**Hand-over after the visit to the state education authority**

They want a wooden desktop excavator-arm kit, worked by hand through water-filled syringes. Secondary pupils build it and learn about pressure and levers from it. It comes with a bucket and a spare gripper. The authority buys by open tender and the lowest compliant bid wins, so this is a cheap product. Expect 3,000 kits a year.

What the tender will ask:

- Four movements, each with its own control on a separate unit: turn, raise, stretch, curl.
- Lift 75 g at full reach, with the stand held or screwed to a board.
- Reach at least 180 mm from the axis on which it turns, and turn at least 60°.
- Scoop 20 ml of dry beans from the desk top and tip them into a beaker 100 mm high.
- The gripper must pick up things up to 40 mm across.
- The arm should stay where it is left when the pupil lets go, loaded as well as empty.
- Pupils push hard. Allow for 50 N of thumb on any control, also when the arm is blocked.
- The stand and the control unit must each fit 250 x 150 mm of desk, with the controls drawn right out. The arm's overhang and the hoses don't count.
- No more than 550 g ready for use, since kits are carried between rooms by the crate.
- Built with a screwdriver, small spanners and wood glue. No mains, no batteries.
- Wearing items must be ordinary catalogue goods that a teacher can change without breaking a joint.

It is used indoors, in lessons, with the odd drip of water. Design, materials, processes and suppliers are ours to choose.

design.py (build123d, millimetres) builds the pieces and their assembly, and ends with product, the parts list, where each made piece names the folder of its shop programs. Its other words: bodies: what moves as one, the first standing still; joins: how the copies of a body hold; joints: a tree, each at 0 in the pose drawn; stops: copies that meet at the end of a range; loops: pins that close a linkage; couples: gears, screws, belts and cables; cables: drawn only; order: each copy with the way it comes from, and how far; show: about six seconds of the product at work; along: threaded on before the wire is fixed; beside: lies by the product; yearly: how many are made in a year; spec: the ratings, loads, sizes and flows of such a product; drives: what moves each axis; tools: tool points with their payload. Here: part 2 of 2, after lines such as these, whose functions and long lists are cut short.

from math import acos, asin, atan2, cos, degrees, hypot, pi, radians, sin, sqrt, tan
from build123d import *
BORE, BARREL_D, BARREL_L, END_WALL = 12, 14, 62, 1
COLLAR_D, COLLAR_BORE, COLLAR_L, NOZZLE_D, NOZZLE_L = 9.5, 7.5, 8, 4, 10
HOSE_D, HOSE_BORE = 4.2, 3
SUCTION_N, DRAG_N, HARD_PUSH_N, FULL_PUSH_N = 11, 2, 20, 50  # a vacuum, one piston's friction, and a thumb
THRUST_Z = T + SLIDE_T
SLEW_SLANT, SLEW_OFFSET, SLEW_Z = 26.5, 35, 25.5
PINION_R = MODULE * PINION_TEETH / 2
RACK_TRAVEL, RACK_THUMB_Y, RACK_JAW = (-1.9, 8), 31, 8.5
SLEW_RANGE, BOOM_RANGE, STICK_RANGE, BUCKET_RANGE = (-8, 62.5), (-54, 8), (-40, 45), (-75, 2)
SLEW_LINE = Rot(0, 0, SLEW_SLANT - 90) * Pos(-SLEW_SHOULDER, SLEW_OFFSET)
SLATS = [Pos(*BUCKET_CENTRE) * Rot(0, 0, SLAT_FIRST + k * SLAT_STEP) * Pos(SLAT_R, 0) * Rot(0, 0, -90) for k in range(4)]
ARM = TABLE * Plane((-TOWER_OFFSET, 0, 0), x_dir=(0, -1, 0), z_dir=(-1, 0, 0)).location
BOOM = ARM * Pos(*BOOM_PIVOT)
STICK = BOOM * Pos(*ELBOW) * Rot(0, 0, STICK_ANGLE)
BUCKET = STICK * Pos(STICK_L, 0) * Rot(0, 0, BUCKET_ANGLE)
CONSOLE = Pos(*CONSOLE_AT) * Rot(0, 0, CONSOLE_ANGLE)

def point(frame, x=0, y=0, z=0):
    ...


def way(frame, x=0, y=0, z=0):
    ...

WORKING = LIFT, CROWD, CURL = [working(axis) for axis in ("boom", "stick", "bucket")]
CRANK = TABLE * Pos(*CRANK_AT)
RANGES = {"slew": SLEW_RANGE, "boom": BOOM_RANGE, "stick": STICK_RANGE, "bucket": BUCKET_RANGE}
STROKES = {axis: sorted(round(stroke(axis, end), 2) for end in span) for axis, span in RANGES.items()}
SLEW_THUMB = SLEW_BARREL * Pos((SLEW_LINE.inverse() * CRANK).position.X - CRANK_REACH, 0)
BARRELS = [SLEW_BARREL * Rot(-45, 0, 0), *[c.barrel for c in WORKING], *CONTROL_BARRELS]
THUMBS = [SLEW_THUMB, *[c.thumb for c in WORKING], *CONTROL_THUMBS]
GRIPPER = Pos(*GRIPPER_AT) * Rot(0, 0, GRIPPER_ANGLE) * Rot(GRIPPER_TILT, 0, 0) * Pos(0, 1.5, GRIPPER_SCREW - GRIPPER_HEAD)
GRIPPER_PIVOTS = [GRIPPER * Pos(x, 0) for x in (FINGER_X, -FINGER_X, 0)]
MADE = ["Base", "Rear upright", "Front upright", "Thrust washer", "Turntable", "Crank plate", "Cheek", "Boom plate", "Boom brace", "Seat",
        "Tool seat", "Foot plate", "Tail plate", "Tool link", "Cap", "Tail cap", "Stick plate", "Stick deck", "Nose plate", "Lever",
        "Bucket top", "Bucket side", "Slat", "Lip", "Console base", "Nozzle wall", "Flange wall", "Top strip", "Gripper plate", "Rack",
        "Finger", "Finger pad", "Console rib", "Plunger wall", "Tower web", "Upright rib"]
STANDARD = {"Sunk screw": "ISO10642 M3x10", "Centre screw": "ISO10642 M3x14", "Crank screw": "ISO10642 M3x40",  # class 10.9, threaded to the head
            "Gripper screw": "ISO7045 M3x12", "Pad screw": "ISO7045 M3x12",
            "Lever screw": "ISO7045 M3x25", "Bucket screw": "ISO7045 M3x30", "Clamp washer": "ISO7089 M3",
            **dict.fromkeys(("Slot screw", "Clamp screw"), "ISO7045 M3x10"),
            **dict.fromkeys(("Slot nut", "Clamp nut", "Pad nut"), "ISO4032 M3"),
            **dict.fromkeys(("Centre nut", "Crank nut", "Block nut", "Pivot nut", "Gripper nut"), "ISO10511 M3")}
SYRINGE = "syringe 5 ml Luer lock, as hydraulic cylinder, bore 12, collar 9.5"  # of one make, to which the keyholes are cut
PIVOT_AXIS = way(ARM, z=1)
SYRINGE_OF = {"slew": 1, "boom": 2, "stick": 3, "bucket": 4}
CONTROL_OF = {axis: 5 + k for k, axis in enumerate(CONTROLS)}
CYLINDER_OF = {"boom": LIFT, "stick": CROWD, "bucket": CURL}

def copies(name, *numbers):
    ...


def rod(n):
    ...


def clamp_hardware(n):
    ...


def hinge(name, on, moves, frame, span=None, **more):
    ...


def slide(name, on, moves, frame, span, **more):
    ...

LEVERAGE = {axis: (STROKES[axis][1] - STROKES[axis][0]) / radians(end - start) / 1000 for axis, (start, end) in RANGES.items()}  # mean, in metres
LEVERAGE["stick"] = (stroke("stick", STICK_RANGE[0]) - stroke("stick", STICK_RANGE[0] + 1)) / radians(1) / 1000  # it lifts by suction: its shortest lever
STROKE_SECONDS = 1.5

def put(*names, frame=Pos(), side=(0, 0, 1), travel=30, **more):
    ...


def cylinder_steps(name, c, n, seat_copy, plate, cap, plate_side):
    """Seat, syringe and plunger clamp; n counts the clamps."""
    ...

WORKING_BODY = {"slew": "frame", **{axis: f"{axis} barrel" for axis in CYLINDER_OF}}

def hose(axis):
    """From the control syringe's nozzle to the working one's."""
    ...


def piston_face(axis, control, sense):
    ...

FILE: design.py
def water_column(axis, control):
    n, body = (CONTROL_OF[axis], "frame") if control else (SYRINGE_OF[axis], WORKING_BODY[axis])
    return [[body, point(BARRELS[n - 1], END_WALL), way(BARRELS[n - 1], 1)], piston_face(axis, control, 1)]


NOTCHED_WALLS = ("Flange wall-1", "Plunger wall-1")
NEAR, FAR, BELOW = dict(frame=ARM), dict(frame=ARM, side=(0, 0, -1)), dict(side=(0, 0, -1))

product = {
    "name": "Hydraulic syringe arm kit",
    "yearly": 3000,
    "pieces": {
        **{name: {"folder": name.lower().replace(" ", "_"), "material": "MDF", "finish": "MDF"} for name in MADE},
        "Crank shim": {"folder": "crank_shim", "material": "card", "finish": "brown card"},
        "Slide washer": {"folder": "slide_washer", "material": "acetal (POM)", "finish": "white plastic"},
        **{name: {"bought": size, "finish": "zinc steel"} for name, size in STANDARD.items()},
        **{name: {"bought": f"cross-recessed pan head machine screw DIN 7985 M3 x {length}", "material": "steel", "finish": "zinc steel", "grams": grams,
                  "threads": [{"male": True, "d": 3, "pitch": 0.5, "from": [0, 0, 0], "to": [0, 0, -length]}]}
           for name, length, grams in (("Boom screw", 45, 2.4), ("Elbow screw", 40, 2.2))},
        "Wide washer": {"bought": "large or penny washer ISO7093 M3, 9 x 0.8, zinc steel", "material": "mild steel", "finish": "zinc steel", "grams": 0.35},
        "Lever spacer": {"bought": "round spacer M3 x 12, plain, outside 4.5, aluminium", "material": "aluminium", "finish": "aluminium", "grams": 0.25},
        "Centre sleeve": {"bought": "round spacer M3 x 3.2 (1/8 inch), plain, outside 6, aluminium", "material": "aluminium", "finish": "aluminium", "grams": 0.17},
        "Barrel": {"bought": SYRINGE, "material": "PP", "finish": "clear", "grams": 2.9},
        "Plunger": {"bought": SYRINGE, "material": "PP", "finish": "white plastic", "grams": 1.5},
        "Piston": {"bought": SYRINGE, "material": "rubber", "finish": "black rubber", "grams": 0.7},
    },
    "bodies": {
        "frame": ["Base-1"],
        "turntable": ["Turntable-1", "Thrust washer-1", "Tower web-1", *copies("Cheek", 1, 2),
                      "Crank screw-1", "Wide washer-2", "Crank nut-1", *copies("Block nut", 1, 2),
                      *copies("Slot screw", 1, 2, 3, 4), *copies("Slot nut", 3, 4, 5, 6), "Boom screw-1", "Pivot nut-1"],
        "boom": [*copies("Boom plate", 1, 2), "Boom brace-1", "Elbow screw-1", "Pivot nut-2"],
        "stick": [*copies("Stick plate", 1, 2), "Stick deck-1", "Nose plate-1", *copies("Slot screw", 5, 6), *copies("Slot nut", 7, 8), "Bucket screw-1", "Pivot nut-3"],
        "bucket": [*copies("Lever", 1, 2), "Lever screw-1", "Lever spacer-1", "Pivot nut-4",
                   "Bucket top-1", *copies("Bucket side", 1, 2), *copies("Slat", 1, 2, 3), "Lip-1"],
        "slew rod": [*rod(1), *copies("Crank plate", 1, 2), "Crank shim-1"],
        "boom barrel": ["Barrel-2", "Seat-1"], "boom rod": [*rod(2), "Foot plate-1", "Cap-1", *clamp_hardware(1)],
        "stick barrel": ["Barrel-3", "Seat-2"], "stick rod": [*rod(3), "Tail plate-1", "Tail cap-1", *clamp_hardware(2)],
        "bucket barrel": ["Barrel-4", "Tool seat-1"], "bucket rod": [*rod(4), "Tool link-1", "Cap-2", *clamp_hardware(3)],
        **{f"{axis} handle": rod(n) for axis, n in CONTROL_OF.items()},
        "rack": ["Rack-1"],
        "right finger": ["Finger-1", "Finger pad-1", *copies("Pad screw", 1, 2), *copies("Pad nut", 1, 2)],
        "left finger": ["Finger-2", "Finger pad-2", *copies("Pad screw", 3, 4), *copies("Pad nut", 3, 4)],
    },
    "joins": [
        *[[plate, "Turntable-1", "glue"] for plate in ("Thrust washer-1", "Tower web-1")],
        *[["Base-1", plate, "glue"] for plate in ("Rear upright-1", "Front upright-1", *copies("Upright rib", 1, 2))],
        *[["Rear upright-1", rib, "glue"] for rib in copies("Upright rib", 1, 2)],
        ["Crank plate-1", "Crank shim-1", "glue"],
        *[[plate, "Boom brace-1", "glue"] for plate in copies("Boom plate", 1, 2)],
        *[[plate, "Stick deck-1", "glue"] for plate in copies("Stick plate", 1, 2)],
        *[[arm, plate, "glue"] for arm in copies("Lever", 1, 2) for plate in ("Bucket top-1", "Slat-1")],
        *[[side, plate, "glue"] for side in copies("Bucket side", 1, 2) for plate in ("Bucket top-1", *copies("Slat", 1, 2, 3), "Lip-1")],
        *[["Console base-1", plate, "glue"] for plate in (*NOTCHED_WALLS, *copies("Console rib", 1, 2, 3, 4))],
        *[["Flange wall-1", rib, "glue"] for rib in copies("Console rib", 1, 2, 3, 4)],
        # No glue on these two: the strip pulls off, and the nozzle wall lifts out with the control syringes
        ["Nozzle wall-1", "Console base-1", "press"], *[["Top strip-1", plate, "press"] for plate in NOTCHED_WALLS],
        *[[jaws, f"Barrel-{n}", "press"] for n, jaws in enumerate(("Rear upright-1", "Seat-1", "Seat-2", "Tool seat-1"), 1)],
    ],
    "joints": [
        hinge("slew", "frame", "turntable", Pos(0, 0, THRUST_Z), SLEW_RANGE),
        hinge("boom", "turntable", "boom", BOOM, BOOM_RANGE),
        hinge("stick", "boom", "stick", STICK, STICK_RANGE),
        hinge("bucket", "stick", "bucket", BUCKET, BUCKET_RANGE),
        slide("slew piston", "frame", "slew rod", SLEW_THUMB, STROKES["slew"]),
        *[joint for (axis, c), link in zip(CYLINDER_OF.items(), ("boom", "boom", "stick")) for joint in (
            hinge(f"{axis} seat", link, f"{axis} barrel", c.frame), slide(f"{axis} piston", f"{axis} barrel", f"{axis} rod", c.thumb, STROKES[axis]))],
        *[slide(f"{axis} control", "frame", f"{axis} handle", THUMBS[n - 1], [-end for end in reversed(STROKES[axis])]) for axis, n in CONTROL_OF.items()],
        slide("grip", "frame", "rack", GRIPPER * Rot(0, 0, -90), RACK_TRAVEL),
        hinge("right finger", "frame", "right finger", GRIPPER_PIVOTS[0]),
        hinge("left finger", "frame", "left finger", GRIPPER_PIVOTS[1]),
    ],
    "loops": [
        {"between": ["slew rod", "turntable"], "type": "slot", "at": point(CRANK, z=SLEW_Z), "axis": [0, 0, 1], "along": way(SLEW_LINE, y=1)},
        *[{"between": [f"{axis} rod", link], "at": point(c.rod_pivot), "axis": PIVOT_AXIS} for (axis, c), link in zip(CYLINDER_OF.items(), ("turntable", "stick", "bucket"))],
    ],
    "couples": [
        *[{"follows": f"{axis} control", "drive": f"{axis} piston", "ratio": -1, "cable": True} for axis in CONTROL_OF],
        {"follows": "right finger", "drive": "grip", "ratio": degrees(1 / PINION_R), "between": ["Finger-1", "Rack-1"]},
        {"follows": "left finger", "drive": "grip", "ratio": -degrees(1 / PINION_R), "between": ["Finger-2", "Rack-1"]},
    ],
    # Pushed, each axis ends where its control piston bottoms. Sucked, it ends where its working piston does, or the tail plate meets the flange.
    "stops": [
        *[{"joint": f"{axis} control", "at": -STROKES[axis][1], "between": [f"Piston-{n}", f"Barrel-{n}"]} for axis, n in CONTROL_OF.items()],
        *[{"joint": f"{axis} piston", "at": STROKES[axis][0], "between": ["Tail plate-1" if axis == "stick" else f"Piston-{n}", f"Barrel-{n}"]}
          for axis, n in SYRINGE_OF.items()],
        {"joint": "grip", "at": RACK_TRAVEL[0], "between": copies("Finger", 1, 2)},
        {"joint": "grip", "at": RACK_TRAVEL[1], "between": ["Rack-1", "Gripper screw-3"]},
    ],
    # The lever runs from 30 to 37 mm at the slew, 26 to 50 at the boom, 17 to 24 at the stick and 10 to 41 at the bucket.
    # Torques are for the mean lever, and the stick's for its shortest
    # With the payload, the boom's plunger bears at most 5.7 N (pushed), the stick's 7.1 N (sucked) and the bucket's 4 N.
    # The drag of each circuit's two pistons holds the arm and 30 g at full reach; with more, the hand stays on the plunger.
    "drives": [{"joint": axis, "by": [f"Barrel-{n}", f"Plunger-{n}"], "rated": round((SUCTION_N - DRAG_N) * LEVERAGE[axis], 2),
                "peak": round(((SUCTION_N if axis == "stick" else HARD_PUSH_N) - DRAG_N) * LEVERAGE[axis], 2),
                "speed": round((RANGES[axis][1] - RANGES[axis][0]) / STROKE_SECONDS)} for axis, n in SYRINGE_OF.items()],
    "tools": [{"on": "Lip-1", "at": point(BUCKET * SLATS[3]), "payload_kg": 0.075}],  # with the base held or screwed down; 30 g with it loose
    "beside": copies("Gripper screw", 1, 2),  # the spare gripper lies on these
    # There are no electrics: the hand is the supply. 10 N on a control plunger makes 88 kPa, and each hose
    # carries it to one equal working syringe. The return is by suction, 11 N at most.
    "cables": [
        *[{"name": f"{axis} hose, clear PVC {HOSE_D} x {HOSE_BORE}, full of green water", "d": HOSE_D, "finish": "#b4d655 plastic", "through": hose(axis)} for axis in SYRINGE_OF],
        *[{"name": f"{axis} water, from piston to piston", "d": 1.8, "finish": "#1f7000 plastic",
           "through": [piston_face(axis, True, -1), *hose(axis), piston_face(axis, False, 1)]} for axis in SYRINGE_OF],
        *[{"name": f"{axis} water, in its barrel", "d": BORE - 0.4, "finish": "#1f7000 plastic", "through": water_column(axis, control)}
          for axis in SYRINGE_OF for control in (True, False)],
    ],
    "spec": {
        "grams": 415,
        "work": [{"drive": f"{axis} control", "by": "finger", "out": axis, "travel": RANGES[axis][1] - RANGES[axis][0]} for axis in RANGES],
        "loads": [{"joint": f"{axis} {end}", "newtons": FULL_PUSH_N} for axis in RANGES for end in ("control", "piston")],
        "flows": [{"of": "water", "bar": round(FULL_PUSH_N / (pi * BORE ** 2 / 4) * 10, 1), "in": point(barrel, 1 - NOZZLE_L), "out": point(barrel, END_WALL + 0.8), "bore": 1.8}
                  for barrel in BARRELS],
    },
    "order": [
        {"group": "shell", "steps": [
            {"put": ["Bucket side-1"]}, put("Bucket top-1", **NEAR), put("Slat-1", "Slat-3", **NEAR), put("Slat-2", "Lip-1", **NEAR), put("Bucket side-2", **NEAR)]},
        cylinder_steps("boom cylinder", LIFT, 1, "Seat-1", "Foot plate-1", "Cap-1", 1),
        cylinder_steps("stick cylinder", CROWD, 2, "Seat-2", "Tail plate-1", "Tail cap-1", -1),
        cylinder_steps("bucket cylinder", CURL, 3, "Tool seat-1", "Tool link-1", "Cap-2", -1),
        {"group": "disc", "steps": [
            {"put": ["Turntable-1"]}, put("Thrust washer-1", **BELOW), put("Tower web-1"), put("Crank screw-1", **BELOW, travel=50),
            put("Wide washer-2", travel=50), put("Crank nut-1", travel=50), put("Block nut-1", travel=50)]},
        {"group": "arm", "steps": [
            {"put": ["@bucket cylinder"]}, put("Lever-1", **FAR), put("Lever screw-1", **FAR, travel=40), put("Lever spacer-1", **NEAR), put("Lever-2", **NEAR),
            put("Pivot nut-4", **NEAR), put("@shell", frame=BUCKET, side=(1, 0, 0), travel=40),
            put("Stick plate-1", **FAR), put("Stick deck-1", **NEAR), put("@stick cylinder", **NEAR, travel=40), put("Stick plate-2", **NEAR),
            put("Slot nut-7", **FAR), put("Slot nut-8", **NEAR), put("Nose plate-1", frame=STICK, side=(0, -1, 0)), put(*copies("Slot screw", 5, 6), frame=STICK, side=(0, -1, 0)),
            put("Bucket screw-1", **FAR, travel=45), put("Pivot nut-3", **NEAR),
            put("Boom plate-1", **FAR), put("Boom brace-1", **NEAR, travel=40), put("@boom cylinder", **NEAR, travel=45), put("Boom plate-2", **NEAR),
            put("Elbow screw-1", **NEAR, travel=50), put("Pivot nut-2", **FAR),
            put("Cheek-1", **FAR), put("Cheek-2", **NEAR), put("Boom screw-1", **FAR, travel=55), put("Pivot nut-1", **NEAR),
            put(*copies("Slot nut", 3, 4), **NEAR), put(*copies("Slot nut", 5, 6), **FAR)]},
        {"group": "slew cylinder", "steps": [
            {"put": ["Barrel-1", *rod(1)]}, put("Rear upright-1", frame=SLEW_LINE, side=(-1, 0, 0)), put("Front upright-1", **BELOW),
            put(*copies("Slot nut", 1, 2), frame=SLEW_LINE, side=(-1, 0, 0), travel=10),
            put("Crank plate-1", **BELOW), put("Crank shim-1"), put("Crank plate-2")]},
        {"group": "controls", "steps": [
            {"put": ["Nozzle wall-1"]}, *[put(f"Barrel-{n}", *rod(n), frame=CONSOLE, side=(-1, 0, 0)) for n in CONTROL_OF.values()]]},
        {"group": "console", "steps": [
            {"put": ["Console base-1"]}, put("Flange wall-1"), put("Plunger wall-1"), put(*copies("Console rib", 1, 2, 3, 4)),
            put("@controls", travel=50), put("Top strip-1")]},
        {"group": "gripper", "steps": [
            {"put": ["Gripper plate-1"]}, put("Rack-1", frame=GRIPPER), put(*copies("Finger", 1, 2), frame=GRIPPER),
            put(*copies("Gripper screw", 1, 2, 3), frame=GRIPPER), put(*copies("Gripper nut", 1, 2, 3), frame=GRIPPER, **BELOW),
            put(*copies("Finger pad", 1, 2), frame=GRIPPER), put(*copies("Pad screw", 1, 2, 3, 4), frame=GRIPPER), put(*copies("Pad nut", 1, 2, 3, 4), frame=GRIPPER, **BELOW)]},
        {"put": ["Base-1"]}, put("Centre screw-1", **BELOW), put("Slide washer-1"), put("Centre sleeve-1"), put("@disc"), put("Wide washer-1"), put("Centre nut-1"),
        put("@arm", travel=50), put(*copies("Slot screw", 1, 2, 3, 4), **BELOW), put("@slew cylinder", travel=40), put(*copies("Upright rib", 1, 2)), put(*copies("Sunk screw", 1, 2), **BELOW),
        put("Block nut-2"), put("@console", travel=60), put("@gripper"),
    ],
    "show": [
        {"move": {"boom": -52, "stick": -7}, "seconds": 1.3},
        {"move": {"boom": -46.5, "stick": -27, "bucket": -6}, "seconds": 0.7},
        {"move": {"boom": -36, "stick": -29, "bucket": -56}, "seconds": 1},
        {"move": {"boom": -14, "bucket": -72}, "seconds": 0.8},
        {"move": {"slew": 58}, "seconds": 1.2},
        {"move": {"stick": 22, "bucket": 0}, "seconds": 1.4},
        {"move": {"slew": 0, "boom": 0, "stick": 0}, "seconds": 1.2},
    ],
}
